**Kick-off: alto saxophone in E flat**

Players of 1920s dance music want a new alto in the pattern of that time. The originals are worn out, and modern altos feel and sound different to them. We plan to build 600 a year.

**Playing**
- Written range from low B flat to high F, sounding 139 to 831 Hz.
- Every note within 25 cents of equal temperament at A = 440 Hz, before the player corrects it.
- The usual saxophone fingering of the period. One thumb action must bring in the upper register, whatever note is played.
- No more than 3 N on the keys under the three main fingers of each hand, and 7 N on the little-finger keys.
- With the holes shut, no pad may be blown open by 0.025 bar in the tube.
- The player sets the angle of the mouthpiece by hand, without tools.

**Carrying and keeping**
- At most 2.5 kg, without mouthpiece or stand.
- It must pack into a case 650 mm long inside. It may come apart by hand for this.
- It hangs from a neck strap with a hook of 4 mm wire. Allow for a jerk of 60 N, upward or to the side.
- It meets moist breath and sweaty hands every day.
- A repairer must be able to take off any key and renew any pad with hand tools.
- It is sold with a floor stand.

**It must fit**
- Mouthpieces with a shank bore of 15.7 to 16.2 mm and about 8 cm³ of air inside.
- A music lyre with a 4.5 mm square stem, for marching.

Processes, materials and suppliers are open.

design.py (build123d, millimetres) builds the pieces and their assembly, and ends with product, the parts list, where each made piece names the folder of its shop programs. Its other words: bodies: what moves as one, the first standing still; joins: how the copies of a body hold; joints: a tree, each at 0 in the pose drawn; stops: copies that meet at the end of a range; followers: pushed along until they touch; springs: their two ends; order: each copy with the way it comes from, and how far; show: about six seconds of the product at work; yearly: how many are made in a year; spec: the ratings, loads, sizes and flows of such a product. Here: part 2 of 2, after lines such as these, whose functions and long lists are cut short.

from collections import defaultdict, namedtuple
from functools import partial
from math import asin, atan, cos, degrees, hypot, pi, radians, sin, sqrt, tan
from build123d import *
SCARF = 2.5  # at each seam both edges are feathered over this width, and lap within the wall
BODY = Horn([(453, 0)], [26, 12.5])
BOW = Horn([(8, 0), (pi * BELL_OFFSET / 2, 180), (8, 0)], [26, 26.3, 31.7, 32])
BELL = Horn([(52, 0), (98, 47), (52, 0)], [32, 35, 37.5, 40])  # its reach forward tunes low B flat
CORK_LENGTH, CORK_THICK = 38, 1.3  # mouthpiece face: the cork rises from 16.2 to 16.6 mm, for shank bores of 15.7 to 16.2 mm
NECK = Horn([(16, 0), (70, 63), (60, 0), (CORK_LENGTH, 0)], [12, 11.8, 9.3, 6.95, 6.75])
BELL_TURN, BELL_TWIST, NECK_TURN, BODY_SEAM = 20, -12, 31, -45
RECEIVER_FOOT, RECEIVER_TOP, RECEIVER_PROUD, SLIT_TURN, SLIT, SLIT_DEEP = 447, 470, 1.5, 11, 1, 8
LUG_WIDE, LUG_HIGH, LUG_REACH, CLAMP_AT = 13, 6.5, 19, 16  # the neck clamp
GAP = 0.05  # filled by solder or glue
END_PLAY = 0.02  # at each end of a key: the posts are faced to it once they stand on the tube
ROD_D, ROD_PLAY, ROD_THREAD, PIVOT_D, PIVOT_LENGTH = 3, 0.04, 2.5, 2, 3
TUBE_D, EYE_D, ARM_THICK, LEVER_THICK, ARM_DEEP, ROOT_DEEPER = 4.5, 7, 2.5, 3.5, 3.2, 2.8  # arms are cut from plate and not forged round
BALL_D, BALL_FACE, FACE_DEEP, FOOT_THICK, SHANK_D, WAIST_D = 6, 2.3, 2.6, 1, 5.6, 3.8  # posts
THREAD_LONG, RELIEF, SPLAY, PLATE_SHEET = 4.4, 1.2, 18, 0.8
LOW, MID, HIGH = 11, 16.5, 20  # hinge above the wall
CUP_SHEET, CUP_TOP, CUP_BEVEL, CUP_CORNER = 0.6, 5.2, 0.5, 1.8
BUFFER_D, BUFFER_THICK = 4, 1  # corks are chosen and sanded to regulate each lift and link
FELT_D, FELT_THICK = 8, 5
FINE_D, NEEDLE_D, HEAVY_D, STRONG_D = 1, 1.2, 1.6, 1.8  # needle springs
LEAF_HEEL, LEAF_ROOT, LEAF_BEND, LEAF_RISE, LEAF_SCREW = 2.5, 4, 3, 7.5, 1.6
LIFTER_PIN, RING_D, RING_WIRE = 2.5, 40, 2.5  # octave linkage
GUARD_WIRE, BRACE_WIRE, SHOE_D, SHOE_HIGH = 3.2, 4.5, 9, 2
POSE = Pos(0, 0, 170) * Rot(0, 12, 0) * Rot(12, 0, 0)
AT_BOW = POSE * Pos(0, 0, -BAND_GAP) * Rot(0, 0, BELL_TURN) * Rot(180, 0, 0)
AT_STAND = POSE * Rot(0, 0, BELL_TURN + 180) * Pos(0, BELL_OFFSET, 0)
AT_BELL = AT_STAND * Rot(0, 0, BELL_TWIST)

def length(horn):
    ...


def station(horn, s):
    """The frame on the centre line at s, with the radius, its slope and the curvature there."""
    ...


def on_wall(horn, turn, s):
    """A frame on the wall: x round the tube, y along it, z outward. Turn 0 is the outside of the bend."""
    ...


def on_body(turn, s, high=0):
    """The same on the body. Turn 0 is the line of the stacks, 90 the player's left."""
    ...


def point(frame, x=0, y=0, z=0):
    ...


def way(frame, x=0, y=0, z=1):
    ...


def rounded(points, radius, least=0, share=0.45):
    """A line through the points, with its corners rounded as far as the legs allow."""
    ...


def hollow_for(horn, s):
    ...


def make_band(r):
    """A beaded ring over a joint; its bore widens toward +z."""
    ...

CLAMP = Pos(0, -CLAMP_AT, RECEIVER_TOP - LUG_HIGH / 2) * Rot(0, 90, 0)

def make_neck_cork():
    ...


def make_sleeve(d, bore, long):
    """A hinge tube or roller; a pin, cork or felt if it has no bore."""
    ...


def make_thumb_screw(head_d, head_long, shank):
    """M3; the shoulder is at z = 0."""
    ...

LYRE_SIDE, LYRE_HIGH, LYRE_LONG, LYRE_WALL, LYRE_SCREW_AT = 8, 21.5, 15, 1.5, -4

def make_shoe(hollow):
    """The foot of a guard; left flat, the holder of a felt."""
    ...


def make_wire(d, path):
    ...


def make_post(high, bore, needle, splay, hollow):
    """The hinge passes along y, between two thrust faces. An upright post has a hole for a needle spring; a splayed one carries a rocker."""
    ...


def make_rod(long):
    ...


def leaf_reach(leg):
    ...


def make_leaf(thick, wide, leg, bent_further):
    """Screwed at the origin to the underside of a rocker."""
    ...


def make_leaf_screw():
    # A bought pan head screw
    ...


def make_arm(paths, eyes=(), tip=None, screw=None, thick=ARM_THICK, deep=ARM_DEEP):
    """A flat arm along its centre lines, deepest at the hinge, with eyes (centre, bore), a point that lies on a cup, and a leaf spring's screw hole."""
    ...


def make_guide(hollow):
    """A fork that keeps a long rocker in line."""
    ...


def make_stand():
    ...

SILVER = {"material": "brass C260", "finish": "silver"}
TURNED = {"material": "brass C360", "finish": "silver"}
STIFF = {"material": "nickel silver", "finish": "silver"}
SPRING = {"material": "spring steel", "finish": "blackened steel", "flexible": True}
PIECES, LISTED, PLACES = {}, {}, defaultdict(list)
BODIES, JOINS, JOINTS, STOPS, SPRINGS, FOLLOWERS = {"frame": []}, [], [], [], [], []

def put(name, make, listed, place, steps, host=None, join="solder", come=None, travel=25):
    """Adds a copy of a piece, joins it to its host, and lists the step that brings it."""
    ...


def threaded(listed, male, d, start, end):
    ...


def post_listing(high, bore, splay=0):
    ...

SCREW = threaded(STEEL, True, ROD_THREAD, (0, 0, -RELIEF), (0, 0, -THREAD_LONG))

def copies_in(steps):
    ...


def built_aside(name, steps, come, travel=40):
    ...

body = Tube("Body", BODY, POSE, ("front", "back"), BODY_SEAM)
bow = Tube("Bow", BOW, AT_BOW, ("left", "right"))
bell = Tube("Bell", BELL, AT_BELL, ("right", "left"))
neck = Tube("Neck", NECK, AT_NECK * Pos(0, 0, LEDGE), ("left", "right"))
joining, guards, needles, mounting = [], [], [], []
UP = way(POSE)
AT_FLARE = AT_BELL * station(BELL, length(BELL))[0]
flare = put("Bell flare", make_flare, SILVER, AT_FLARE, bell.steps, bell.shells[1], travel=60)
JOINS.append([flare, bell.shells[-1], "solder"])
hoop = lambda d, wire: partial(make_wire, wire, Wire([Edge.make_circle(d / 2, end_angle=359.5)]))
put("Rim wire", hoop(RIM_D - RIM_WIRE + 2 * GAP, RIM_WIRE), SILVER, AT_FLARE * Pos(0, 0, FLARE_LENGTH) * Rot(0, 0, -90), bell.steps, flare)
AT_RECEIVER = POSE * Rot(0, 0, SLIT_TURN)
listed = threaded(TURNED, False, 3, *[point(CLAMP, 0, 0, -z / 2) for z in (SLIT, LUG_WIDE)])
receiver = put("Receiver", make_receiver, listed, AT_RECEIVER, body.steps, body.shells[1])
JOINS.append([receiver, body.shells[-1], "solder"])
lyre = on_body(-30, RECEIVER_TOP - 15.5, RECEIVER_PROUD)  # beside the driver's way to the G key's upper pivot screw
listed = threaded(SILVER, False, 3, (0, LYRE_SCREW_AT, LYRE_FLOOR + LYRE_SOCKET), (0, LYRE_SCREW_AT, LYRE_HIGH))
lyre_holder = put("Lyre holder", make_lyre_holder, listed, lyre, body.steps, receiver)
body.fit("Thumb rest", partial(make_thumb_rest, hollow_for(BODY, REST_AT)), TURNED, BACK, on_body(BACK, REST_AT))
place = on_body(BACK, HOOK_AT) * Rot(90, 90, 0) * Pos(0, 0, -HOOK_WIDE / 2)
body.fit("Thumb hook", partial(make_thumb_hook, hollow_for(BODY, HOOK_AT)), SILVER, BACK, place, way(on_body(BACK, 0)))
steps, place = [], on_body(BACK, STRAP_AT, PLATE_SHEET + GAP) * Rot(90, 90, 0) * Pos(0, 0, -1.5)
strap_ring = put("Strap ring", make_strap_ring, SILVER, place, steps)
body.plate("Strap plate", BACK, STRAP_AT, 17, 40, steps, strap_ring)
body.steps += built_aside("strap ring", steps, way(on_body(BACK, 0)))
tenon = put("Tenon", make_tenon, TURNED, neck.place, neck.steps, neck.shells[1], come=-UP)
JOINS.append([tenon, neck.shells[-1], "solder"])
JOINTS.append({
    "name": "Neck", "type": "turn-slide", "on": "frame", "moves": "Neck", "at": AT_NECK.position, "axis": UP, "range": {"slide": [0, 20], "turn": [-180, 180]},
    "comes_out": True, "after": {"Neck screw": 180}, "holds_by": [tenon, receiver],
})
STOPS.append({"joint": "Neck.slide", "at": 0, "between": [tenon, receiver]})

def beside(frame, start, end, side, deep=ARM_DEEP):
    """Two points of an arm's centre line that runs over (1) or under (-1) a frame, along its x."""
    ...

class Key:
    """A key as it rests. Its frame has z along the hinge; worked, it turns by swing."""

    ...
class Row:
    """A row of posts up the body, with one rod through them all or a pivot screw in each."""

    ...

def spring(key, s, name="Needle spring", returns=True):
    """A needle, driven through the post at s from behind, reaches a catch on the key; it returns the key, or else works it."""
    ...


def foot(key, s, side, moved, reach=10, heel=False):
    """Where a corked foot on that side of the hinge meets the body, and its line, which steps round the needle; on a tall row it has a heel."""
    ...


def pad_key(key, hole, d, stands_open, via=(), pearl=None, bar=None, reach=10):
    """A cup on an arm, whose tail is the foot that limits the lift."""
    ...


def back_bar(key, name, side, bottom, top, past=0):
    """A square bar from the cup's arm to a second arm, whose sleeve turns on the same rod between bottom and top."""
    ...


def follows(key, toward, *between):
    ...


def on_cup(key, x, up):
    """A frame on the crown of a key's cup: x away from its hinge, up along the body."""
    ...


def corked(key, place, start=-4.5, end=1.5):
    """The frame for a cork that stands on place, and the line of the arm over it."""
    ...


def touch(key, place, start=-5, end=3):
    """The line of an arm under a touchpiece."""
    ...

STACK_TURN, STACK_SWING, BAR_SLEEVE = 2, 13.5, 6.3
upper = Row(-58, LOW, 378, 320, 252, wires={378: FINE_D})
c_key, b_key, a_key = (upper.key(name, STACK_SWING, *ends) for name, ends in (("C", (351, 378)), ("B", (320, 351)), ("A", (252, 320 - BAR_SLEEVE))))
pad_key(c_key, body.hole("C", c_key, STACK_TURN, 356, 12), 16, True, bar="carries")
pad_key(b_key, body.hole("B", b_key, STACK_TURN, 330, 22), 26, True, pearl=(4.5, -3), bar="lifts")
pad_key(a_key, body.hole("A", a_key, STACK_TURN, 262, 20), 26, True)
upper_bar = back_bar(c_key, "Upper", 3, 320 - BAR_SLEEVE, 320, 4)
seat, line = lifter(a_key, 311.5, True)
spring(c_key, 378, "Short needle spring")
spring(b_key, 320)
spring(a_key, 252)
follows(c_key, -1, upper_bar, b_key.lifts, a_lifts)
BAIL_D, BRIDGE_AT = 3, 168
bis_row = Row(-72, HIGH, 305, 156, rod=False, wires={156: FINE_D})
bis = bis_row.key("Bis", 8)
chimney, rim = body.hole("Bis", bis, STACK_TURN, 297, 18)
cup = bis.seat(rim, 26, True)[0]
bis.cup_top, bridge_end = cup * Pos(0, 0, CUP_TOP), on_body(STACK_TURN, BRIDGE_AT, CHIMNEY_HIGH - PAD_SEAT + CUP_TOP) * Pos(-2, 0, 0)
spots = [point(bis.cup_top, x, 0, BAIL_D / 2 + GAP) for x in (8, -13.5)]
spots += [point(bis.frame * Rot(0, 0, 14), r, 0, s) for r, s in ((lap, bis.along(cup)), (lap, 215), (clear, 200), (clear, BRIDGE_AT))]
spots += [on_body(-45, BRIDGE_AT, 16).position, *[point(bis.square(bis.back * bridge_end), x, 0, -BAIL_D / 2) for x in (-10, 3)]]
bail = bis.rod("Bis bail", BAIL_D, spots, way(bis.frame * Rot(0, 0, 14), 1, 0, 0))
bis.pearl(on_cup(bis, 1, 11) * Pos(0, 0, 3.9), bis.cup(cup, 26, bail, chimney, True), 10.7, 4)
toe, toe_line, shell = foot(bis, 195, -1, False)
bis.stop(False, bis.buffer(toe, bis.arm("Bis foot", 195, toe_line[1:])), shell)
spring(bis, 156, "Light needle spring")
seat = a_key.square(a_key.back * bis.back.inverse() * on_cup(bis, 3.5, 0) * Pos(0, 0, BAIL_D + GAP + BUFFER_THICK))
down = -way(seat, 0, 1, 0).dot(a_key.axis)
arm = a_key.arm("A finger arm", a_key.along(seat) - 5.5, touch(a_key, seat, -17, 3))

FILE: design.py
a_presses = a_key.buffer(seat * Pos(0, 0, -BUFFER_THICK), a_key.pearl(seat * Pos(0, 3 * down, 0), arm))

# Lower stack: F, E and D lift the back bar of the auxiliary pad, whose bridge shuts bis and holds G sharp.
lower = Row(-55, LOW, 18, 54, 90, 128, 207, wires={18: FINE_D, 90: FINE_D, 128: FINE_D, 207: FINE_D})

gs_cup, aux = lower.key("G sharp", -10, bottom=165.5), lower.key("Auxiliary", STACK_SWING, 128, 165.5)
f_key, e_key, d_key = (lower.key(name, STACK_SWING, *ends) for name, ends in (("F", (90, 128)), ("E", (54, 90)), ("D", (18 + BAR_SLEEVE, 54))))
pad_key(gs_cup, body.hole("G sharp", gs_cup, STACK_TURN, 189, 25), 32, False)
pad_key(aux, body.hole("Auxiliary", aux, STACK_TURN, 146, 28), 32, True, bar="carries")
pad_key(f_key, body.hole("F", f_key, STACK_TURN, 112, 28), 32, True, pearl=(-7, -5.5), bar="lifts")
pad_key(e_key, body.hole("E", e_key, STACK_TURN, 71, 25), 32, True, pearl=(-5, 3), bar="lifts")
pad_key(d_key, body.hole("D", d_key, STACK_TURN, 33, 30), 38, True, pearl=(-13, 5.5), bar="lifts")
lower_bar = back_bar(aux, "Lower", 4, 18, 18 + BAR_SLEEVE)
spring(gs_cup, 207, "Light needle spring", False)
spring(aux, 128, "Light needle spring")
spring(f_key, 90, "Fine needle spring")
spring(e_key, 54)
spring(d_key, 18, "Fine needle spring")
follows(aux, -1, lower_bar, f_key.lifts, e_key.lifts, d_key.lifts)

crown = Location(Plane((bridge_end * Pos(0, 146 - BRIDGE_AT, 0)).position, aux.axis, way(bridge_end)))  # with the pads shut
over = BUFFER_THICK + ARM_DEEP / 2 + GAP
paths = [[(4, over - BUFFER_THICK), (10, over - BUFFER_THICK), (15, over), (39.5, over)]]
place = aux.back * crown * Rot(90, 0, 0) * Pos(0, 0, -ARM_THICK / 2)
arm = put("Auxiliary bridge", partial(make_arm, paths), SILVER, place, aux.soldered, aux.cup_copy, come=way(aux.cup_top))
aux_presses, aux_holds = (aux.buffer(aux.back * bridge_end * Pos(0, up, 0), arm) for up in (0, 16))
follows(bis, -1, bail, a_presses, aux_presses)

# Octave keys: the vent key and the neck lifter are sprung open, and the thumb lever holds both down.
# The open G key bears on the vent key's fork and holds it shut
OCTAVE_SWING, PIN_AT, PRONG_AT, VENT_AT, FORK_AT = 10, (133, 13.8), (-14, 13), 428, 422.4
octave = Row(-128, LOW + RECEIVER_PROUD, 466, 376, wires={466: FINE_D})
vent_key, lift = octave.key("Body octave", -OCTAVE_SWING, top=VENT_AT + 1.5), octave.key("Neck lifter", OCTAVE_SWING, bottom=VENT_AT + 1.5)
pin_centre = tuple(point(Rot(0, 0, PIN_AT[0]), PIN_AT[1]))[:2]
pin_top = lambda s, at=PIN_AT: lift.polar(s, *at) * Pos(0, 0, LIFTER_PIN / 2)
toe, toe_line, shell = foot(lift, 436, -1, False, 5, True)
arm = lift.arm("Neck lifter arm", 461, [lift.polar(461, *PIN_AT).position], eyes=[(pin_centre, LIFTER_PIN)])
pin = put("Lifter pin", partial(make_sleeve, LIFTER_PIN, 0, 64), STIFF, lift.frame * Pos(*pin_centre, 418), lift.soldered, arm, travel=45)
lift.stop(False, lift.buffer(toe, lift.arm("Neck lifter foot", 436, toe_line)), shell)
vent, rim = body.vent(vent_key, -88, VENT_AT)
cup, line, tip = vent_key.seat(rim, 21, False)
s = vent_key.along(cup)
seat, tail = corked(vent_key, vent_key.back * pin_top(s))
arm = vent_key.arm("Body octave arm", s, line, tail, tip=tip)
vent_key.cup(cup, 21, arm, vent, False)
vent_presses = vent_key.buffer(seat, arm)
under_g = on_cup(vent_key, 0.5, FORK_AT - s) * Pos(0, 0, ARM_DEEP + GAP)
fork = vent_key.arm("Body octave fork", FORK_AT, touch(vent_key, under_g * Pos(0, 0, GAP), -12, 0.5), beside(pin_top(FORK_AT, PRONG_AT), -4, 0, -1))
spring(vent_key, 376, "Octave needle spring", False)
spring(lift, 466, "Light needle spring", False)

g_row = Row(-47, HIGH, 426, 220, rod=False, wires={220: HEAVY_D})
g_key = g_row.key("G", 10.5)
pad_key(g_key, body.hole("G", g_key, STACK_TURN, 230, 25), 32, True)
seat = on_body(31, 279, 16.5) * Rot(0, -22, 0)
g_key.pearl(seat, g_key.arm("G finger arm", 278, touch(g_key, seat, -22, 2)))
seat, line = corked(g_key, under_g)
g_holds = g_key.buffer(seat, g_key.arm("G octave arm", g_key.along(seat), line))
spring(g_key, 220, "Heavy needle spring")

# Side keys: high E on a shaft, F sharp on a rod
high_e_row, fs_row = Row(-86, MID, 412, 166, rod=False, wires={412: HEAVY_D}), Row(-122, LOW, 55, 108, wires={55: STRONG_D})
high_e, f_sharp = high_e_row.key("High E", -8), fs_row.key("F sharp", 12)
pad_key(high_e, body.hole("High E", high_e, -12, 406, 15), 21, False, via=[(-52, 9.5)])
seat = on_body(-104, 157, 26) * Rot(0, 16, 0)
high_e.spatula(seat, high_e.arm("High E finger arm", 171, touch(high_e, seat, -3, 1), thick=LEVER_THICK), "Palm touch")
pad_key(f_sharp, body.hole("F sharp", f_sharp, 178, 104, 28), 32, False)
seat = on_body(-86, 63, 19)
f_sharp.spatula(seat, f_sharp.arm("F sharp finger arm", 68, touch(f_sharp, seat, -4, 1)))
spring(high_e, 412, "Heavy needle spring")
spring(f_sharp, 55, "Strong needle spring")


def wire_arm(key, hole, d, stands_open, s, angle):
    """A cup beyond the end of its hinge, on a rod that is soldered along the tube."""
    chimney, rim = hole
    cup, rod = key.back * rim if stands_open else rim, 3.5
    root = [point(key.frame * Rot(0, 0, angle), (TUBE_D + rod) / 2 + GAP + out, 0, s - down) for out, down in ((0, 0), (0, 9), (5, 18))]
    over = point(cup, 0, 0, CUP_TOP + rod / 2 + GAP)
    toward = root[2] - over
    toward = (toward - way(cup) * toward.dot(way(cup))).normalized()
    arm = key.rod(f"{key.name} arm", rod, [*root, over + toward * (d / 2 + 2), over - toward * d / 4], way(key.frame * Rot(0, 0, angle), 1, 0, 0))
    key.cup(cup, d, arm, chimney, stands_open)
    return Location(Plane(key.cup_top.position, toward, way(cup)))


# Right little finger: low E flat and low C on one rod
little = Row(-92, HIGH, -20, 16, 50, wires={50: HEAVY_D})
e_flat, low_c = little.key("Low E flat", 9, bottom=16), little.key("Low C", 10.5, top=16)
e_flat_top = wire_arm(e_flat, bow.hole("Low E flat", e_flat, -10, 23, 28, square=False), 32, False, 33, 170)
low_c_top = wire_arm(low_c, bow.hole("Low C", low_c, -101, 62, 32, 4.5, square=False), 38, True, 4, 10)
for key, s, turn in ((e_flat, 36, 90), (low_c, 12, -90)):
    seat = on_body(-68, 25, 21) * Rot(0, 0, turn) * Pos(0.4, 0, 0)
    key.roller_touch(seat, key.arm(f"{key.name} finger arm", s, touch(key, on_body(-68, s, 21), -9, 1)))
spring(e_flat, 50, "Stiff needle spring")
spring(low_c, -20)

# Left little finger: the G sharp lever, and the table with low C sharp, B and B flat
gs_row = Row(54, LOW, 263, 183, rod=False, wires={183: STRONG_D})
gs_lever = gs_row.key("G sharp lever", 15)
seat, (toe, toe_line, shell) = on_body(83, 262, 13.5) * Rot(0, -6, 0), foot(gs_lever, 257, 1, True)
arm = gs_lever.arm("G sharp finger arm", 257, touch(gs_lever, seat, -5, -0.5), toe_line)
gs_lever.pearl(seat, arm)
gs_lever.stop(True, gs_lever.buffer(toe, arm), shell)
seat, line = corked(gs_lever, on_cup(gs_cup, -0.5, 6), -2.5, 1.5)
gs_holds = gs_lever.buffer(seat, gs_lever.arm("G sharp lever arm", gs_lever.along(seat), [point(seat, -18, 0, 6.5), point(seat, -8, 0, 6), *line]))
gs_lever.stop(False, gs_holds, gs_cup.cup_copy)
spring(gs_lever, 183, "Strong needle spring")
follows(gs_cup, 1, gs_cup.cup_copy, gs_holds, aux_holds)

BELL_SIDE = -90 - BELL_TWIST
table = lambda x, s: on_body(58, s, 22.5) * Rot(0, 14, 0) * Pos(x - 10, 0, 0)  # B and B flat lie furthest from their shafts
cs_row = Row(90, LOW, 249, 12, rod=False, wires={12: STRONG_D})
b_row, bb_row = (Row(turn, LOW, top, bottom, rod=False, wires={top: HEAVY_D}) for turn, top, bottom in ((105, 230, 20), (123, 215, 74)))
c_sharp, low_b, b_flat = cs_row.key("Low C sharp lever", -15), b_row.key("Low B", -6, stout=True), bb_row.key("Low B flat", -5.5, stout=True)
toe, toe_line, shell = foot(c_sharp, 242, -1, True, 9.5)
arm = c_sharp.arm("Low C sharp finger arm", 242, touch(c_sharp, table(10, 242), -4, 2), toe_line, thick=LEVER_THICK)
c_sharp.roller_touch(table(0.8, 240), arm)
c_sharp.stop(True, c_sharp.buffer(toe, arm), shell)
arm = low_b.arm("Low B finger arm", 223.5, [(91, 19), *touch(low_b, table(-9, 223.5), -8, 2)])
low_b.roller_touch(table(-0.8, 232) * Rot(0, 0, 180), arm)
arm = b_flat.arm("Low B flat finger arm", 206.5, [(104, 21.5), *touch(b_flat, table(-6, 206.5), -16, 2)])
b_flat_touch = b_flat.roller_touch(table(-6, 219) * Rot(0, 0, -90), arm)
seat = table(-9, 211) * Pos(0, 0, -BUFFER_THICK) * Rot(0, 0, 90)
b_flat_presses = b_flat.buffer(seat, b_flat_touch)
b_link = low_b.arm("Low B link", 211, [(91, 19), *touch(low_b, low_b.back * b_flat.back.inverse() * seat * Pos(0, 0, GAP), -8, 0)])
for key, s, via in ((low_b, 31, [(91, 20)]), (b_flat, 87, [(107, 21), (85, 24)])):  # the felts in the guard end their lift
    chimney, rim = bell.hole(key.name, key, BELL_SIDE, s, 32, 6)
    cup, line, tip = key.seat(rim, 42, True)
    key.cup(cup, 42, key.arm(f"{key.name} arm", key.along(cup), via + line, tip=tip), chimney, True)
    spring(key, max(key.row.stations), "Bell needle spring")
spring(c_sharp, 12, "Strong needle spring")
follows(low_b, -1, b_link, b_flat_presses)

# The low C sharp cup lies beyond the low C hole. It is sprung open, and its lever holds it shut by the tail
cs_cup_row = Row(58, HIGH, 58, 12, wires={12: FINE_D})
cs_cup = cs_cup_row.key("Low C sharp", 7.5)
wire_arm(cs_cup, bow.hole("Low C sharp", cs_cup, 86, 128, 28, square=False), 32, False, 34, -160)
toe, toe_line, shell = foot(cs_cup, 41, 1, True, heel=True)
cs_cup.stop(True, cs_cup.buffer(toe, cs_cup.arm("Low C sharp foot", 41, toe_line)), shell)
under = cs_cup.polar(52, 37, 15)
cs_tail = cs_cup.arm("Low C sharp tail", 52, beside(under * Pos(0, 0, -GAP), -3, 0.5, 1))
seat = c_sharp.square(under * Pos(0, 0, -BUFFER_THICK))
cs_holds = c_sharp.buffer(seat, c_sharp.arm("Low C sharp lever arm", 52, beside(seat, -3, 1.5, -1)))
c_sharp.stop(False, cs_holds, cs_tail)
spring(cs_cup, 12, "Light needle spring", False)
follows(cs_cup, 1, cs_tail, cs_holds)


def rocker(name, tube, turn, s, swing, span=17, saddle=None):
    """A key that rocks on a short rod across the tube, between two splayed posts."""
    r, stand, hollow = station(tube.horn, s)[1], PLATE_SHEET + GAP if saddle else 0, 0 if saddle else hollow_for(tube.horn, s)
    splay = {0: SPLAY, 16: 19, 21: 16}[hollow]  # so that each foot stands square on the wall
    centre = tube.at(turn, s) * Pos(0, 0, (r + stand + LOW - span / 2 * sin(radians(splay))) / cos(radians(splay)) - r)
    key = Key(name, centre * Rot(0, -90, 0), -swing, way(centre), "Neck" if tube is neck else "frame")
    key.wall, key.screws = lambda s, high=0: key.square(tube.at(turn, s) * Pos(0, 0, high)), []
    key.shell = tube.shells[tube.side(turn)]
    for side, bore, post in ((-1, ROD_D, "Rocker post"), (1, ROD_THREAD, "Tapped rocker post")):
        place = centre * Rot(0, 0, -90 * side) * Pos(0, span / 2, 0) * Rot(-splay, 0, 0) * Pos(0, 0, -LOW)
        make, host = partial(make_post, LOW, bore, 0, splay, hollow), saddle or tube.shells[tube.side(turn + side * splay)]
        put(post if saddle else f"{post} R{hollow}", make, post_listing(LOW, bore, splay), place, tube.steps, host)
    key.hinge(BALL_FACE + END_PLAY - span / 2, span / 2 - BALL_FACE - END_PLAY)
    put(f"Rod {span}", partial(make_rod, span), SCREW, key.frame * Pos(0, 0, BALL_FACE - span / 2), key.screws, travel=span + 10)
    return key


LEAVES = {  # thickness, width, leg, degrees bent further
    "Leaf spring": (0.25, 5, 26, 12), "Palm leaf spring": (0.2, 5, 22.5, 9), "Side leaf spring": (0.4, 4.5, 26, 8),
    "Thumb leaf spring": (0.25, 9, 30, 12.5), "Neck leaf spring": (0.2, 3.4, 20, 8),
}
LEAF_AT, TOE_AT = 6.5, 7  # a leaf's screw from the rocker's pivot, and the leg beyond its tip


def leaf_tip(pivot, leaf):
    return pivot - LEAF_AT - leaf_reach(LEAVES[leaf][2])

def lever(key, upper, lower, toe_at, leaf_at, leaf, tip=None, tilt=0):
    """A rocker's lever, with a leaf spring that bears on the wall and, at toe_at, a corked leg that ends its travel."""
    thick, _, leg, _ = LEAVES[leaf]
    root = key.wall(leaf_at) * Rot(0, -tilt, 0) * Pos(-leaf_reach(leg), 0, thick + LEAF_RISE)
    under = beside(root * Pos(0, 0, -GAP), -1.5, 11, 1)
    screw = (key.frame * Pos(0, 0, -LEVER_THICK / 2)).inverse() * root
    paths = [[(0, 0), *key.flat(upper, 0)], [(0, 0), *key.flat(under + lower, 0)]]
    if toe_at:
        toe, toe_line = corked(key, key.back * key.wall(toe_at), -3, 1)
        toe_line = key.flat(toe_line, 0)
        paths.append([[spot for spot in paths[1] if hypot(*spot) < hypot(*toe_line[0])][-1], *toe_line])
    make = partial(make_arm, paths, [((0, 0), TUBE_D)], tip and key.flat([tip], 0)[0], screw, LEVER_THICK)
    arm = key.slide_on(f"{key.name} lever", make, 0, thick=LEVER_THICK)
    if toe_at:
        key.stop(True, key.buffer(toe, arm), key.shell)
    strip = put(leaf, partial(make_leaf, *LEAVES[leaf]), SPRING, root, key.glued, come=-way(root))
    put("Leaf screw", make_leaf_screw, {"bought": "ISO7045 M1.6x3"}, root * Pos(0, 0, -thick) * Rot(180, 0, 0), key.glued, travel=5)
    SPRINGS.append({"copy": strip, "from": [key.name, root.position], "to": [key.on, key.wall(leaf_at).position]})
    return arm


def rocker_key(name, turn, hole_at, chimney_d, d, pivot, swing, end, toe_at, leaf):
    """A palm or side key: its lever ends along the points that end gives."""
    key = rocker(name, body, turn, pivot, swing)
    chimney, rim = body.hole(name, key, turn, hole_at, chimney_d)
    cup, line, tip = key.seat(rim, d, False)
    key.lever = lever(key, line, end(key), toe_at, leaf_tip(pivot, leaf), leaf, tip)
    key.cup(cup, d, key.lever, chimney, False)
    return key

def guide(tube, turn, s):
    place, hollow = tube.at(turn, s), hollow_for(tube.horn, s)
    tube.fit(f"Key guide R{hollow}", partial(make_guide, hollow), SILVER, turn, place * Rot(90, 0, 0) * Pos(0, 0, -1.5), way(place))


palms = []
for name, turn, hole_at, chimney_d, d, pivot, swing, touch_at, high, rise, leaf in (
    ("Palm F", 47, 422, 17, 21, 372, 5, 303, 25, 24, "Leaf spring"),
    ("Palm E flat", 78, 397, 12.5, 16, 362, 6.5, 318, 20, 12, "Palm leaf spring"),
    ("Palm D", 109, 378, 12, 16, 352, 7, 324, 17, 8, "Palm leaf spring"),
):
    seat = on_body(turn, touch_at, high) * Rot(-rise, 0, 0)
    end = lambda key: touch(key, seat, max(-16, touch_at + 22 - pivot), 2)
    palms.append(rocker_key(name, turn, hole_at, chimney_d, d, pivot, swing, end, min(leaf_tip(pivot, leaf) - TOE_AT, touch_at + 8), leaf))
    palms[-1].spatula(seat, palms[-1].lever, "Palm touch")
guide(body, 47, 405)

sides = []  # their cups and pivots lie at the back
for name, turn, hole_at, chimney_d, pivot, touch_at, via in (("Side C", -116, 340, 12, 243, 125, []), ("Side B flat", -146, 272, 16, 190, 102, [(-120, 24)])):
    end = touch_at + 8
    tail = [on_body(turn, s, 11).position for s in (end + 12, end - 1)]
    key = rocker_key(name, turn, hole_at, chimney_d, 21, pivot, 2.8, lambda key: tail, None, "Side leaf spring")
    seat, across = on_body(-88, touch_at, 21), on_body(turn, end, 11 + ARM_DEEP / 2) * Rot(90, 0, 0) * Pos(0, 0, -LEVER_THICK / 2)
    spots = [*beside(on_body(turn, end, 11 + ARM_DEEP / 2), -1.5, 3.5, 1), *[on_body(t, end, h).position for t, h in via], *beside(seat, -5, 2, -1)]
    toe = key.back * on_body(-94, end)
    leg = [spots[-1], *beside(toe * Pos(0, 0, BUFFER_THICK), 2, -1.5, 1)]
    paths = [[tuple(point(across.inverse(), *p))[:2] for p in path] for path in (spots, leg)]
    arm = put(f"{name} finger arm", partial(make_arm, paths, thick=LEVER_THICK), SILVER, across, key.soldered, key.lever, come=way(on_body(turn, 0)))
    key.spatula(seat, arm)
    key.stop(True, key.buffer(toe, arm), key.shell)
    for s in (hole_at - 45, end + 18):
        guide(body, turn, s)
    sides.append(key)

THUMB_TURN, THUMB_AT = -175, 398
thumb = rocker("Thumb", body, THUMB_TURN, THUMB_AT, 7)
s, seat = FORK_AT, on_body(THUMB_TURN, 361, 14)
(on_pin, pin_line), (on_vent, vent_line) = corked(lift, pin_top(s), 1.5, -1.5), corked(lift, pin_top(s, PRONG_AT) * Pos(0.6, 0, 0), -4, 0.5)
head = [on_body(THUMB_TURN, s - short, 11).position for short in (12, (ARM_THICK + ARM_DEEP) / 2 + GAP)]
leaf_at = leaf_tip(THUMB_AT, "Thumb leaf spring")
arm = lever(thumb, head, touch(thumb, seat, -9, 4), leaf_at - TOE_AT, leaf_at, "Thumb leaf spring")
thumb.spatula(seat, arm)
root = on_body(THUMB_TURN, s, 11).position
paths = [lift.flat([root, (-138, 19.5), *vent_line], s), lift.flat([root, *pin_line], s)]
arm = put("Thumb bridge", partial(make_arm, paths), SILVER, octave.frame * Pos(0, 0, s - ARM_THICK / 2), thumb.soldered, arm)
thumb_on_pin, thumb_on_vent = thumb.buffer(on_pin, arm), thumb.buffer(on_vent, arm)
thumb.stop(False, thumb_on_vent, fork)
vent_key.stop(True, vent_presses, pin)
lift.stop(True, pin, vent_presses)
follows(vent_key, 1, fork, thumb_on_vent, g_holds)
follows(lift, 1, pin, thumb_on_pin, vent_presses)

# The neck key rocks on the outside of the bend. The lifter's pin stands 0.5 clear of its ring, however the neck is turned, and pushes it.
RING_AT, SADDLE_AT = 7, 55
saddle = neck.plate("Neck saddle", 0, SADDLE_AT, 24, 28, neck.steps)
neck_key = rocker("Neck octave", neck, 0, SADDLE_AT, 2.4, 22, saddle)
vent, rim = neck.vent(neck_key, 0, 116)
cup, line, tip = neck_key.seat(rim, 10, False)
front = -(RING_D + RING_WIRE + ARM_DEEP) / 2 - GAP
tail = [point(neck.place, 0, front, RING_AT + z) for z in (6, -2)]
arm = lever(neck_key, [neck_key.wall(s, 8).position for s in (72, 88)] + line, tail, 22, 31, "Neck leaf spring", tip, 9)
neck_key.cup(cup, 10, arm, vent, False)
ring = put("Octave ring", hoop(RING_D, RING_WIRE), SILVER, neck.place * Pos(0, 0, RING_AT) * Rot(0, 0, -90), neck_key.soldered, arm, come=-UP)
guide(neck, 0, 99)
follows(neck_key, -1, ring, pin)

# ---- Bands, brace and guards


def leg(tube, turn, s, high=SHOE_HIGH, reach=11):
    """Two points of a wire that stands on a foot."""
    return [point(tube.at(turn, s), 0, 0, high + 2 * GAP + z) for z in (0, reach)]


def wire(name, points, steps, host=None, come=UP, d=GUARD_WIRE):
    return put(name, partial(make_wire, d, rounded([point(POSE.inverse(), *p) for p in points], 2 * d)), SILVER, POSE, steps, host, come=come, travel=40)


class Guard:
    """A hoop between two feet (tube, turn, s), whose straight rail passes through a point. The cage is finished before it goes on."""

    def __init__(self, name, first, last, through, along, come):
        self.steps, legs = [], (leg(*first), leg(*last))
        corners = [through + along * (top - through).dot(along) for _, top in legs]
        self.rail = wire(name, [*legs[0], *corners, *legs[1][::-1]], self.steps)
        for foot in (first, last):
            self.shoe(self.rail, *foot)
        guards.extend(built_aside(name, self.steps, come, 60))

    def shoe(self, host, tube, turn, s):
        place, hollow = tube.at(turn, s) * Pos(0, 0, GAP), hollow_for(tube.horn, s)
        copy = put(f"Shoe R{hollow}", partial(make_shoe, hollow), TURNED, place, self.steps, host, come=-way(place), travel=5)
        JOINS.append([copy, tube.shells[tube.side(turn)], "solder"])

    def strut(self, name, start, out, reach, foot):
        self.shoe(wire(name, [start + out * (GUARD_WIRE / 2 + GAP), start + out * reach, *leg(*foot)[::-1]], self.steps, self.rail, out), *foot)

    def bumper(self, key, place, moved=False):
        """A felt in a holder under the rail, which the open cup meets."""
        holder = put("Felt holder", partial(make_shoe, 0), TURNED, place * Pos(0, 0, FELT_THICK), self.steps, self.rail, come=-way(place), travel=5)
        listed = {"material": "felt", "finish": "#0d5a30 felt"}
        felt = put("Felt bumper", partial(make_sleeve, FELT_D, 0, FELT_THICK), listed, place, felts, holder, "glue", way(place, 1, 0, 0), 30)
        key.stop(moved, felt, key.cup_copy)


felts, RAIL = [], FELT_THICK + SHOE_HIGH + GUARD_WIRE / 2 + GAP
for key, place, feet, third, come in (
    (low_c, low_c_top * Pos(0, 6.5, 0), ((bow, -56, 38), (bow, -90, 93)), (bow, -42, 61), way(bow.at(-65, 60))),
    (e_flat, e_flat.back.inverse() * e_flat_top * Pos(0, 6.5, 0), ((body, -165, 15), (bow, 12, 45)), (bow, 52, 24), way(bow.at(15, 20))),
):
    along, spot = leg(*feet[1])[1] - leg(*feet[0])[1], point(place, 0, 0, RAIL)
    along = (along - way(place) * along.dot(way(place))).normalized()
    guard = Guard(f"{key.name} guard", *feet, spot, along, come)
    guard.strut(f"{key.name} guard strut", spot + along * 4, along.cross(way(place)), 24, third)
    guard.bumper(key, place, key is e_flat)

places = [on_cup(key, 0, 7) for key in (low_b, b_flat)]
spots = [point(place, 0, 0, RAIL) for place in places]
along, normal = (spots[1] - spots[0]).normalized(), way(places[0])
guard = Guard("Bell guard", (bow, 64, length(BOW) - 13), (bell, BELL_SIDE, 120), spots[0], along, way(bell.at(BELL_SIDE - 25, 30)))
for key, place, spot, s in zip((low_b, b_flat), places, spots, (28, 86)):
    guard.strut(f"{key.name} guard strut", spot - along * 9, normal.cross(along), 30, (bell, BELL_SIDE - 62, s))
    guard.bumper(key, place)

steps, feet = [], ((body, 42, 129), (bell, -12, 104))
legs = [leg(*foot, PLATE_SHEET, 9) for foot in feet]
brace = wire("Bell brace", [*legs[0], *legs[1][::-1]], steps, d=BRACE_WIRE)
body.plate("Body brace plate", *feet[0][1:], 19, 19, steps, brace)
bell.plate("Bell brace plate", *feet[1][1:], 27, 15, steps, brace)
guards += built_aside("brace", steps, UP / 2 + way(on_body(100, 0)))
keel = Wire([Edge.make_three_point_arc(*[point(on_wall(BOW, 0, length(BOW) * part), SCARF / 2, 0, 1.5 + GAP) for part in (0.33, 0.5, 0.75)])])  # over the seam
JOINS.append([bow.fit("Bow guard", partial(make_wire, 3, keel), SILVER, 0, AT_BOW, -UP), bow.shells[-1], "solder"])

band = put("Body band", partial(make_band, BODY.radii[0]), TURNED, POSE * Rot(180, 0, 0), joining, body.shells[1], come=-UP)
joining += built_aside("bow", bow.steps, -UP, 60)
bell_band = put("Bell band", partial(make_band, BELL.radii[0]), TURNED, AT_BELL, joining, bow.shells[1])
joining += [{"group": "bell", "steps": bell.steps}, {"put": ["@bell"], "path": [UP * 10, way(AT_BELL, 0, 150, 0)]}]
JOINS += [[band, body.shells[-1], "solder"], [bell_band, bow.shells[-1], "solder"]]
JOINS += [[ring, shell, "solder"] for ring, tube in ((band, bow), (bell_band, bell)) for shell in tube.shells.values()]


def under_guard(key, angle, below, *first):
    """The way in: the cup slips under its guard, and the hinge then swings down between its posts."""
    turn = {"at": point(key.cup_top, 0, 0, -below), "axis": key.axis, "angle": angle}
    return {"path": [way(key.frame, *first), way(key.frame, 0, -60, 0)], "turn": turn}


# ---- The keys go on from the innermost outward, then the neck

bis.way_in = {"path": [bis.axis * 25, way(bis.frame, 0, -60, 0)]}
low_c.way_in, b_flat.way_in = under_guard(low_c, 16, 0, 0, 0, 40), under_guard(b_flat, -28, 4, 45, -16, 0)
cs_cup.way_in = {"path": [way(on_body(58, 0)) * 12, UP * -45, way(on_body(100, 0)) * 60]}


def fit_keys(*rows):
    for keys, row in rows:
        mounting.extend([step for key in keys for step in key.mount()] + row.screws)


nested = a_key.mount() + bis.mount()  # A reaches over the bis cup, the bail over A's tube
mounting += [*gs_cup.mount(), *built_aside("A and bis", nested, way(on_body(-65, 0)), 60), *bis_row.screws]

fit_keys(
    ((b_key, c_key), upper), ((d_key, e_key, f_key, aux), lower), ((f_sharp,), fs_row), ((e_flat, low_c), little), ((high_e,), high_e_row),
    *[((key,), key) for key in sides], ((lift, vent_key), octave), ((thumb,), thumb), ((gs_lever,), gs_row), ((g_key,), g_row),
)
nested = c_sharp.mount() + low_b.mount()  # B reaches over the C sharp shaft
mounting += [{"group": "C sharp and B", "steps": nested}, {"put": ["@C sharp and B"], **under_guard(low_b, -24, 2, 45, -10, 0)}, *cs_row.screws, *b_row.screws]
fit_keys(((cs_cup,), cs_cup_row), ((b_flat,), bb_row), *[((key,), key) for key in palms[::-1]])
mounting += felts
tip = neck.place * station(NECK, length(NECK) - CORK_LENGTH)[0]
put("Neck cork", make_neck_cork, {"material": "cork", "finish": "cork"}, tip, neck.steps, neck.shells[1], "glue", travel=45)
BODIES["Neck"] = copies_in(neck.steps + neck_key.screws)
swung = {"at": point(neck.place, 0, 0, RING_AT), "axis": way(neck.place, 1, 0, 0), "angle": 25}  # so that the ring passes over the tenon
neck_key.way_in = {"path": [UP * -39, way(neck.place, 0, -60, 0)], "turn": swung}
neck.steps += neck_key.mount() + neck_key.screws
mounting += built_aside("neck", neck.steps, UP)

for name, head, shank, place, host in (
    ("Neck screw", (10.5, 9), LUG_WIDE, AT_RECEIVER * CLAMP * Pos(0, 0, LUG_WIDE / 2), receiver),
    ("Lyre screw", (9, 3), 7, lyre * Pos(0, LYRE_SCREW_AT, LYRE_HIGH), lyre_holder),
):
    BODIES[name] = [put(name, partial(make_thumb_screw, *head, shank), threaded(TURNED, True, 3, (0, 0, -RELIEF), (0, 0, -shank)), place, mounting)]
    JOINTS.append({"name": name, "type": "screw", "on": "frame", "moves": name, "at": place.position, "axis": way(place), "pitch": 0.5, "range": [0, 720 * (shank + 1)], "comes_out": True})
    STOPS.append({"joint": name, "at": 0, "between": [*BODIES[name], host]})
listed = {"bought": "folding saxophone stand", "material": "steel", "finish": "black paint", "grams": 600}
# The bell hangs in the stand's fork, and the bow leans on its two rests
stand = put("Stand", make_stand, listed, AT_STAND, mounting)
mounting[-1] = {"put": [stand], "path": [UP * -25, way(AT_BELL, 0, 120, 0)]}
JOINS += [[shell, stand, "rests"] for tube in (bell, bow) for shell in tube.shells.values()]


# Down the scale from B to low B flat, then the sharps and flats, the upper register and the palm keys
LEFT, RIGHT = (b_key, a_key, g_key), (f_key, e_key, d_key)
TUNE = [
    LEFT[:1], LEFT[:2], LEFT, LEFT + RIGHT[:1], LEFT + RIGHT[:2], LEFT + RIGHT, (*LEFT, *RIGHT, low_c), (*LEFT, *RIGHT, low_c, b_flat),
    (*LEFT, *RIGHT, low_c, c_sharp), (*LEFT, *RIGHT, e_flat), (*LEFT, f_key, f_sharp), (*LEFT, gs_lever),
    (thumb, *LEFT), (thumb, b_key, a_key, sides[1]), (thumb, b_key, sides[0]), (thumb, *palms, high_e), (),
]
ALL_SHUT = {key.name: abs(key.swing) for key in (*LEFT, *RIGHT, c_key, bis, aux, low_c, low_b, b_flat)}  # low B flat: all the air leaves by the bell


def fingering(*pressed):
    return {key.name: abs(key.swing) * (key in pressed) for keys in TUNE for key in keys}


def copies(name):
    piece = PIECES[name]()
    return [place * piece for place in PLACES[name]]


if __name__ == "__main__":
    assembly = Compound(children=[
        *copies("Body front"),  # Body front
        *copies("Body back"),  # Body back
        *copies("Bow left"),  # Bow left
        *copies("Bow right"),  # Bow right
        *copies("Bell right"),  # Bell right
        *copies("Bell left"),  # Bell left
        *copies("Neck left"),  # Neck left
        *copies("Neck right"),  # Neck right
        *copies("Bell flare"),  # Bell flare
        *copies("Rim wire"),  # Rim wire
        *copies("Receiver"),  # Receiver
        *copies("Lyre holder"),  # Lyre holder
        *copies("Thumb rest"),  # Thumb rest
        *copies("Thumb hook"),  # Thumb hook
        *copies("Strap ring"),  # Strap ring
        *copies("Strap plate"),  # Strap plate
        *copies("Tenon"),  # Tenon
        *copies("Post 11 R16 fine"),  # Post 11 R16 fine
        *copies("Post 11 R21"),  # Post 11 R21
        *copies("Tapped post 11 R21"),  # Tapped post 11 R21
        *copies("Rod 126"),  # Rod 126
        *copies("Hinge tube 247"),  # Hinge tube 247
        *copies("Hinge tube 287"),  # Hinge tube 287
        *copies("Hinge tube 594"),  # Hinge tube 594
        *copies("C chimney"),  # C chimney
        *copies("C arm"),  # C arm
        *copies("Cup 16"),  # Cup 16
        *copies("Pad 16"),  # Pad 16
        *copies("Cork buffer"),  # Cork buffer
        *copies("B chimney"),  # B chimney
        *copies("B arm"),  # B arm
        *copies("Cup 26"),  # Cup 26
        *copies("Pad 26"),  # Pad 26
        *copies("Pearl rim"),  # Pearl rim
        *copies("Pearl"),  # Pearl
        *copies("A chimney"),  # A chimney
        *copies("A arm"),  # A arm
        *copies("Upper back bar"),  # Upper back bar
        *copies("Back bar arm"),  # Back bar arm
        *copies("Hinge tube 40"),  # Hinge tube 40
        *copies("A lifter"),  # A lifter
        *copies("Short needle spring"),  # Short needle spring
        *copies("Spring catch"),  # Spring catch
        *copies("Needle spring"),  # Needle spring
        *copies("Tapped post 20 R21"),  # Tapped post 20 R21
        *copies("Tapped post 20 R27 fine"),  # Tapped post 20 R27 fine
        *copies("Pivot screw"),  # Pivot screw
        *copies("Shaft 144"),  # Shaft 144
        *copies("Bis chimney"),  # Bis chimney
        *copies("Bis bail"),  # Bis bail
        *copies("Small pearl rim"),  # Small pearl rim
        *copies("Small pearl"),  # Small pearl
        *copies("Bis foot"),  # Bis foot
        *copies("Light needle spring"),  # Light needle spring
        *copies("A finger arm"),  # A finger arm
        *copies("Post 11 R27 fine"),  # Post 11 R27 fine
        *copies("Post 11 R27"),  # Post 11 R27
        *copies("Tapped post 11 R21 fine"),  # Tapped post 11 R21 fine
        *copies("Rod 189"),  # Rod 189
        *copies("Hinge tube 392"),  # Hinge tube 392
        *copies("Hinge tube 352"),  # Hinge tube 352
        *copies("Hinge tube 334"),  # Hinge tube 334
        *copies("Hinge tube 314"),  # Hinge tube 314
        *copies("Hinge tube 274"),  # Hinge tube 274
        *copies("G sharp chimney"),  # G sharp chimney
        *copies("G sharp arm"),  # G sharp arm
        *copies("Cup 32"),  # Cup 32
        *copies("Pad 32"),  # Pad 32
        *copies("Auxiliary chimney"),  # Auxiliary chimney
        *copies("Auxiliary arm"),  # Auxiliary arm
        *copies("F chimney"),  # F chimney
        *copies("F arm"),  # F arm
        *copies("E chimney"),  # E chimney
        *copies("E arm"),  # E arm
        *copies("D chimney"),  # D chimney
        *copies("D arm"),  # D arm
        *copies("Cup 38"),  # Cup 38
        *copies("Pad 38"),  # Pad 38
        *copies("Lower back bar"),  # Lower back bar
        *copies("Fine needle spring"),  # Fine needle spring
        *copies("Auxiliary bridge"),  # Auxiliary bridge
        *copies("Tapped post 12 R16"),  # Tapped post 12 R16
        *copies("Rod 90"),  # Rod 90
        *copies("Hinge tube 512"),  # Hinge tube 512
        *copies("Hinge tube 342"),  # Hinge tube 342
        *copies("Neck lifter arm"),  # Neck lifter arm
        *copies("Lifter pin"),  # Lifter pin
        *copies("Neck lifter foot"),  # Neck lifter foot
        *copies("Octave vent"),  # Octave vent
        *copies("Body octave arm"),  # Body octave arm
        *copies("Cup 21"),  # Cup 21
        *copies("Pad 21"),  # Pad 21
        *copies("Body octave fork"),  # Body octave fork
        *copies("Octave needle spring"),  # Octave needle spring
        *copies("Tapped post 20 R16"),  # Tapped post 20 R16
        *copies("Tapped post 20 R21 heavy"),  # Tapped post 20 R21 heavy
        *copies("Shaft 201"),  # Shaft 201
        *copies("G chimney"),  # G chimney
        *copies("G arm"),  # G arm
        *copies("G finger arm"),  # G finger arm
        *copies("G octave arm"),  # G octave arm
        *copies("Heavy needle spring"),  # Heavy needle spring
        *copies("Tapped post 16 R16 heavy"),  # Tapped post 16 R16 heavy
        *copies("Tapped post 16 R27"),  # Tapped post 16 R27
        *copies("Post 11 R27 strong"),  # Post 11 R27 strong
        *copies("Tapped post 11 R27"),  # Tapped post 11 R27
        *copies("Rod 53"),  # Rod 53
        *copies("Shaft 241"),  # Shaft 241
        *copies("Hinge tube 484"),  # Hinge tube 484
        *copies("High E chimney"),  # High E chimney
        *copies("High E arm"),  # High E arm
        *copies("High E finger arm"),  # High E finger arm
        *copies("Palm touch"),  # Palm touch
        *copies("F sharp chimney"),  # F sharp chimney
        *copies("F sharp arm"),  # F sharp arm
        *copies("F sharp finger arm"),  # F sharp finger arm
        *copies("Side touch"),  # Side touch
        *copies("Strong needle spring"),  # Strong needle spring
        *copies("Post 20 R27"),  # Post 20 R27
        *copies("Tapped post 20 R27 heavy"),  # Tapped post 20 R27 heavy
        *copies("Rod 70"),  # Rod 70
        *copies("Hinge tube 294"),  # Hinge tube 294
        *copies("Low E flat chimney"),  # Low E flat chimney
        *copies("Low E flat arm"),  # Low E flat arm
        *copies("Low C chimney"),  # Low C chimney
        *copies("Low C arm"),  # Low C arm
        *copies("Low E flat finger arm"),  # Low E flat finger arm
        *copies("Roller touch"),  # Roller touch
        *copies("Roller"),  # Roller
        *copies("Roller pin"),  # Roller pin
        *copies("Low C finger arm"),  # Low C finger arm
        *copies("Stiff needle spring"),  # Stiff needle spring
        *copies("Tapped post 11 R21 strong"),  # Tapped post 11 R21 strong
        *copies("Shaft 75"),  # Shaft 75
        *copies("G sharp finger arm"),  # G sharp finger arm
        *copies("G sharp lever arm"),  # G sharp lever arm
        *copies("Tapped post 11 R27 strong"),  # Tapped post 11 R27 strong
        *copies("Tapped post 11 R21 heavy"),  # Tapped post 11 R21 heavy
        *copies("Shaft 232"),  # Shaft 232
        *copies("Shaft 205"),  # Shaft 205
        *copies("Shaft 136"),  # Shaft 136
        *copies("Low C sharp finger arm"),  # Low C sharp finger arm
        *copies("Low B finger arm"),  # Low B finger arm
        *copies("Low B flat finger arm"),  # Low B flat finger arm
        *copies("Low B link"),  # Low B link
        *copies("Low B chimney"),  # Low B chimney
        *copies("Low B arm"),  # Low B arm
        *copies("Cup 42"),  # Cup 42
        *copies("Pad 42"),  # Pad 42
        *copies("Bell needle spring"),  # Bell needle spring
        *copies("Bell spring catch"),  # Bell spring catch
        *copies("Low B flat chimney"),  # Low B flat chimney
        *copies("Low B flat arm"),  # Low B flat arm
        *copies("Rod 46"),  # Rod 46
        *copies("Hinge tube 414"),  # Hinge tube 414
        *copies("Low C sharp chimney"),  # Low C sharp chimney
        *copies("Low C sharp arm"),  # Low C sharp arm
        *copies("Low C sharp foot"),  # Low C sharp foot
        *copies("Low C sharp tail"),  # Low C sharp tail
        *copies("Low C sharp lever arm"),  # Low C sharp lever arm
        *copies("Rocker post R16"),  # Rocker post R16
        *copies("Tapped rocker post R16"),  # Tapped rocker post R16
        *copies("Hinge tube 124"),  # Hinge tube 124
        *copies("Rod 17"),  # Rod 17
        *copies("Palm F chimney"),  # Palm F chimney
        *copies("Palm F lever"),  # Palm F lever
        *copies("Leaf spring"),  # Leaf spring
        *copies("Leaf screw"),  # Leaf screw
        *copies("Palm E flat chimney"),  # Palm E flat chimney
        *copies("Palm E flat lever"),  # Palm E flat lever
        *copies("Palm leaf spring"),  # Palm leaf spring
        *copies("Palm D chimney"),  # Palm D chimney
        *copies("Palm D lever"),  # Palm D lever
        *copies("Key guide R16"),  # Key guide R16
        *copies("Rocker post R21"),  # Rocker post R21
        *copies("Tapped rocker post R21"),  # Tapped rocker post R21
        *copies("Side C chimney"),  # Side C chimney
        *copies("Side C lever"),  # Side C lever
        *copies("Side leaf spring"),  # Side leaf spring
        *copies("Side C finger arm"),  # Side C finger arm
        *copies("Key guide R21"),  # Key guide R21
        *copies("Key guide R27"),  # Key guide R27
        *copies("Side B flat chimney"),  # Side B flat chimney
        *copies("Side B flat lever"),  # Side B flat lever
        *copies("Side B flat finger arm"),  # Side B flat finger arm
        *copies("Thumb lever"),  # Thumb lever
        *copies("Thumb leaf spring"),  # Thumb leaf spring
        *copies("Thumb bridge"),  # Thumb bridge
        *copies("Neck saddle"),  # Neck saddle
        *copies("Rocker post"),  # Rocker post
        *copies("Tapped rocker post"),  # Tapped rocker post
        *copies("Hinge tube 174"),  # Hinge tube 174
        *copies("Rod 22"),  # Rod 22
        *copies("Neck octave lever"),  # Neck octave lever
        *copies("Neck leaf spring"),  # Neck leaf spring
        *copies("Cup 10"),  # Cup 10
        *copies("Pad 10"),  # Pad 10
        *copies("Octave ring"),  # Octave ring
        *copies("Key guide R10"),  # Key guide R10
        *copies("Low C guard"),  # Low C guard
        *copies("Shoe R38"),  # Shoe R38
        *copies("Low C guard strut"),  # Low C guard strut
        *copies("Felt holder"),  # Felt holder
        *copies("Felt bumper"),  # Felt bumper
        *copies("Low E flat guard"),  # Low E flat guard
        *copies("Shoe R27"),  # Shoe R27
        *copies("Low E flat guard strut"),  # Low E flat guard strut
        *copies("Bell guard"),  # Bell guard
        *copies("Low B guard strut"),  # Low B guard strut
        *copies("Low B flat guard strut"),  # Low B flat guard strut
        *copies("Bell brace"),  # Bell brace
        *copies("Body brace plate"),  # Body brace plate
        *copies("Bell brace plate"),  # Bell brace plate
        *copies("Bow guard"),  # Bow guard
        *copies("Body band"),  # Body band
        *copies("Bell band"),  # Bell band
        *copies("Neck cork"),  # Neck cork
        *copies("Neck screw"),  # Neck screw
        *copies("Lyre screw"),  # Lyre screw
        *copies("Stand"),  # Stand
    ])

product = {
    "name": "Alto saxophone",
    "yearly": 600,
    "pieces": LISTED,
    "bodies": BODIES,
    "joins": JOINS,
    "joints": JOINTS,
    "stops": STOPS,
    "followers": FOLLOWERS,
    "springs": SPRINGS,
    "order": body.steps + joining + guards + needles + mounting,
    "show": [{"move": fingering(*keys), "seconds": 0.4} for keys in TUNE],
    "spec": {
        "flows": [{"of": "air", "bar": 0.025, "in": point(tip, 0, 0, CORK_LENGTH - 3), "out": AT_FLARE.position, "bore": 11, "open": ALL_SHUT}],
        "loads": [
            *[{"on": strap_ring, "newtons": 60, "way": pull} for pull in (UP, way(on_body(90, 0)))],
            *[{"joint": key.name, "newtons": 20} for key in (g_key, low_c, low_b, b_flat, palms[0], sides[1])],
        ],
    },
}
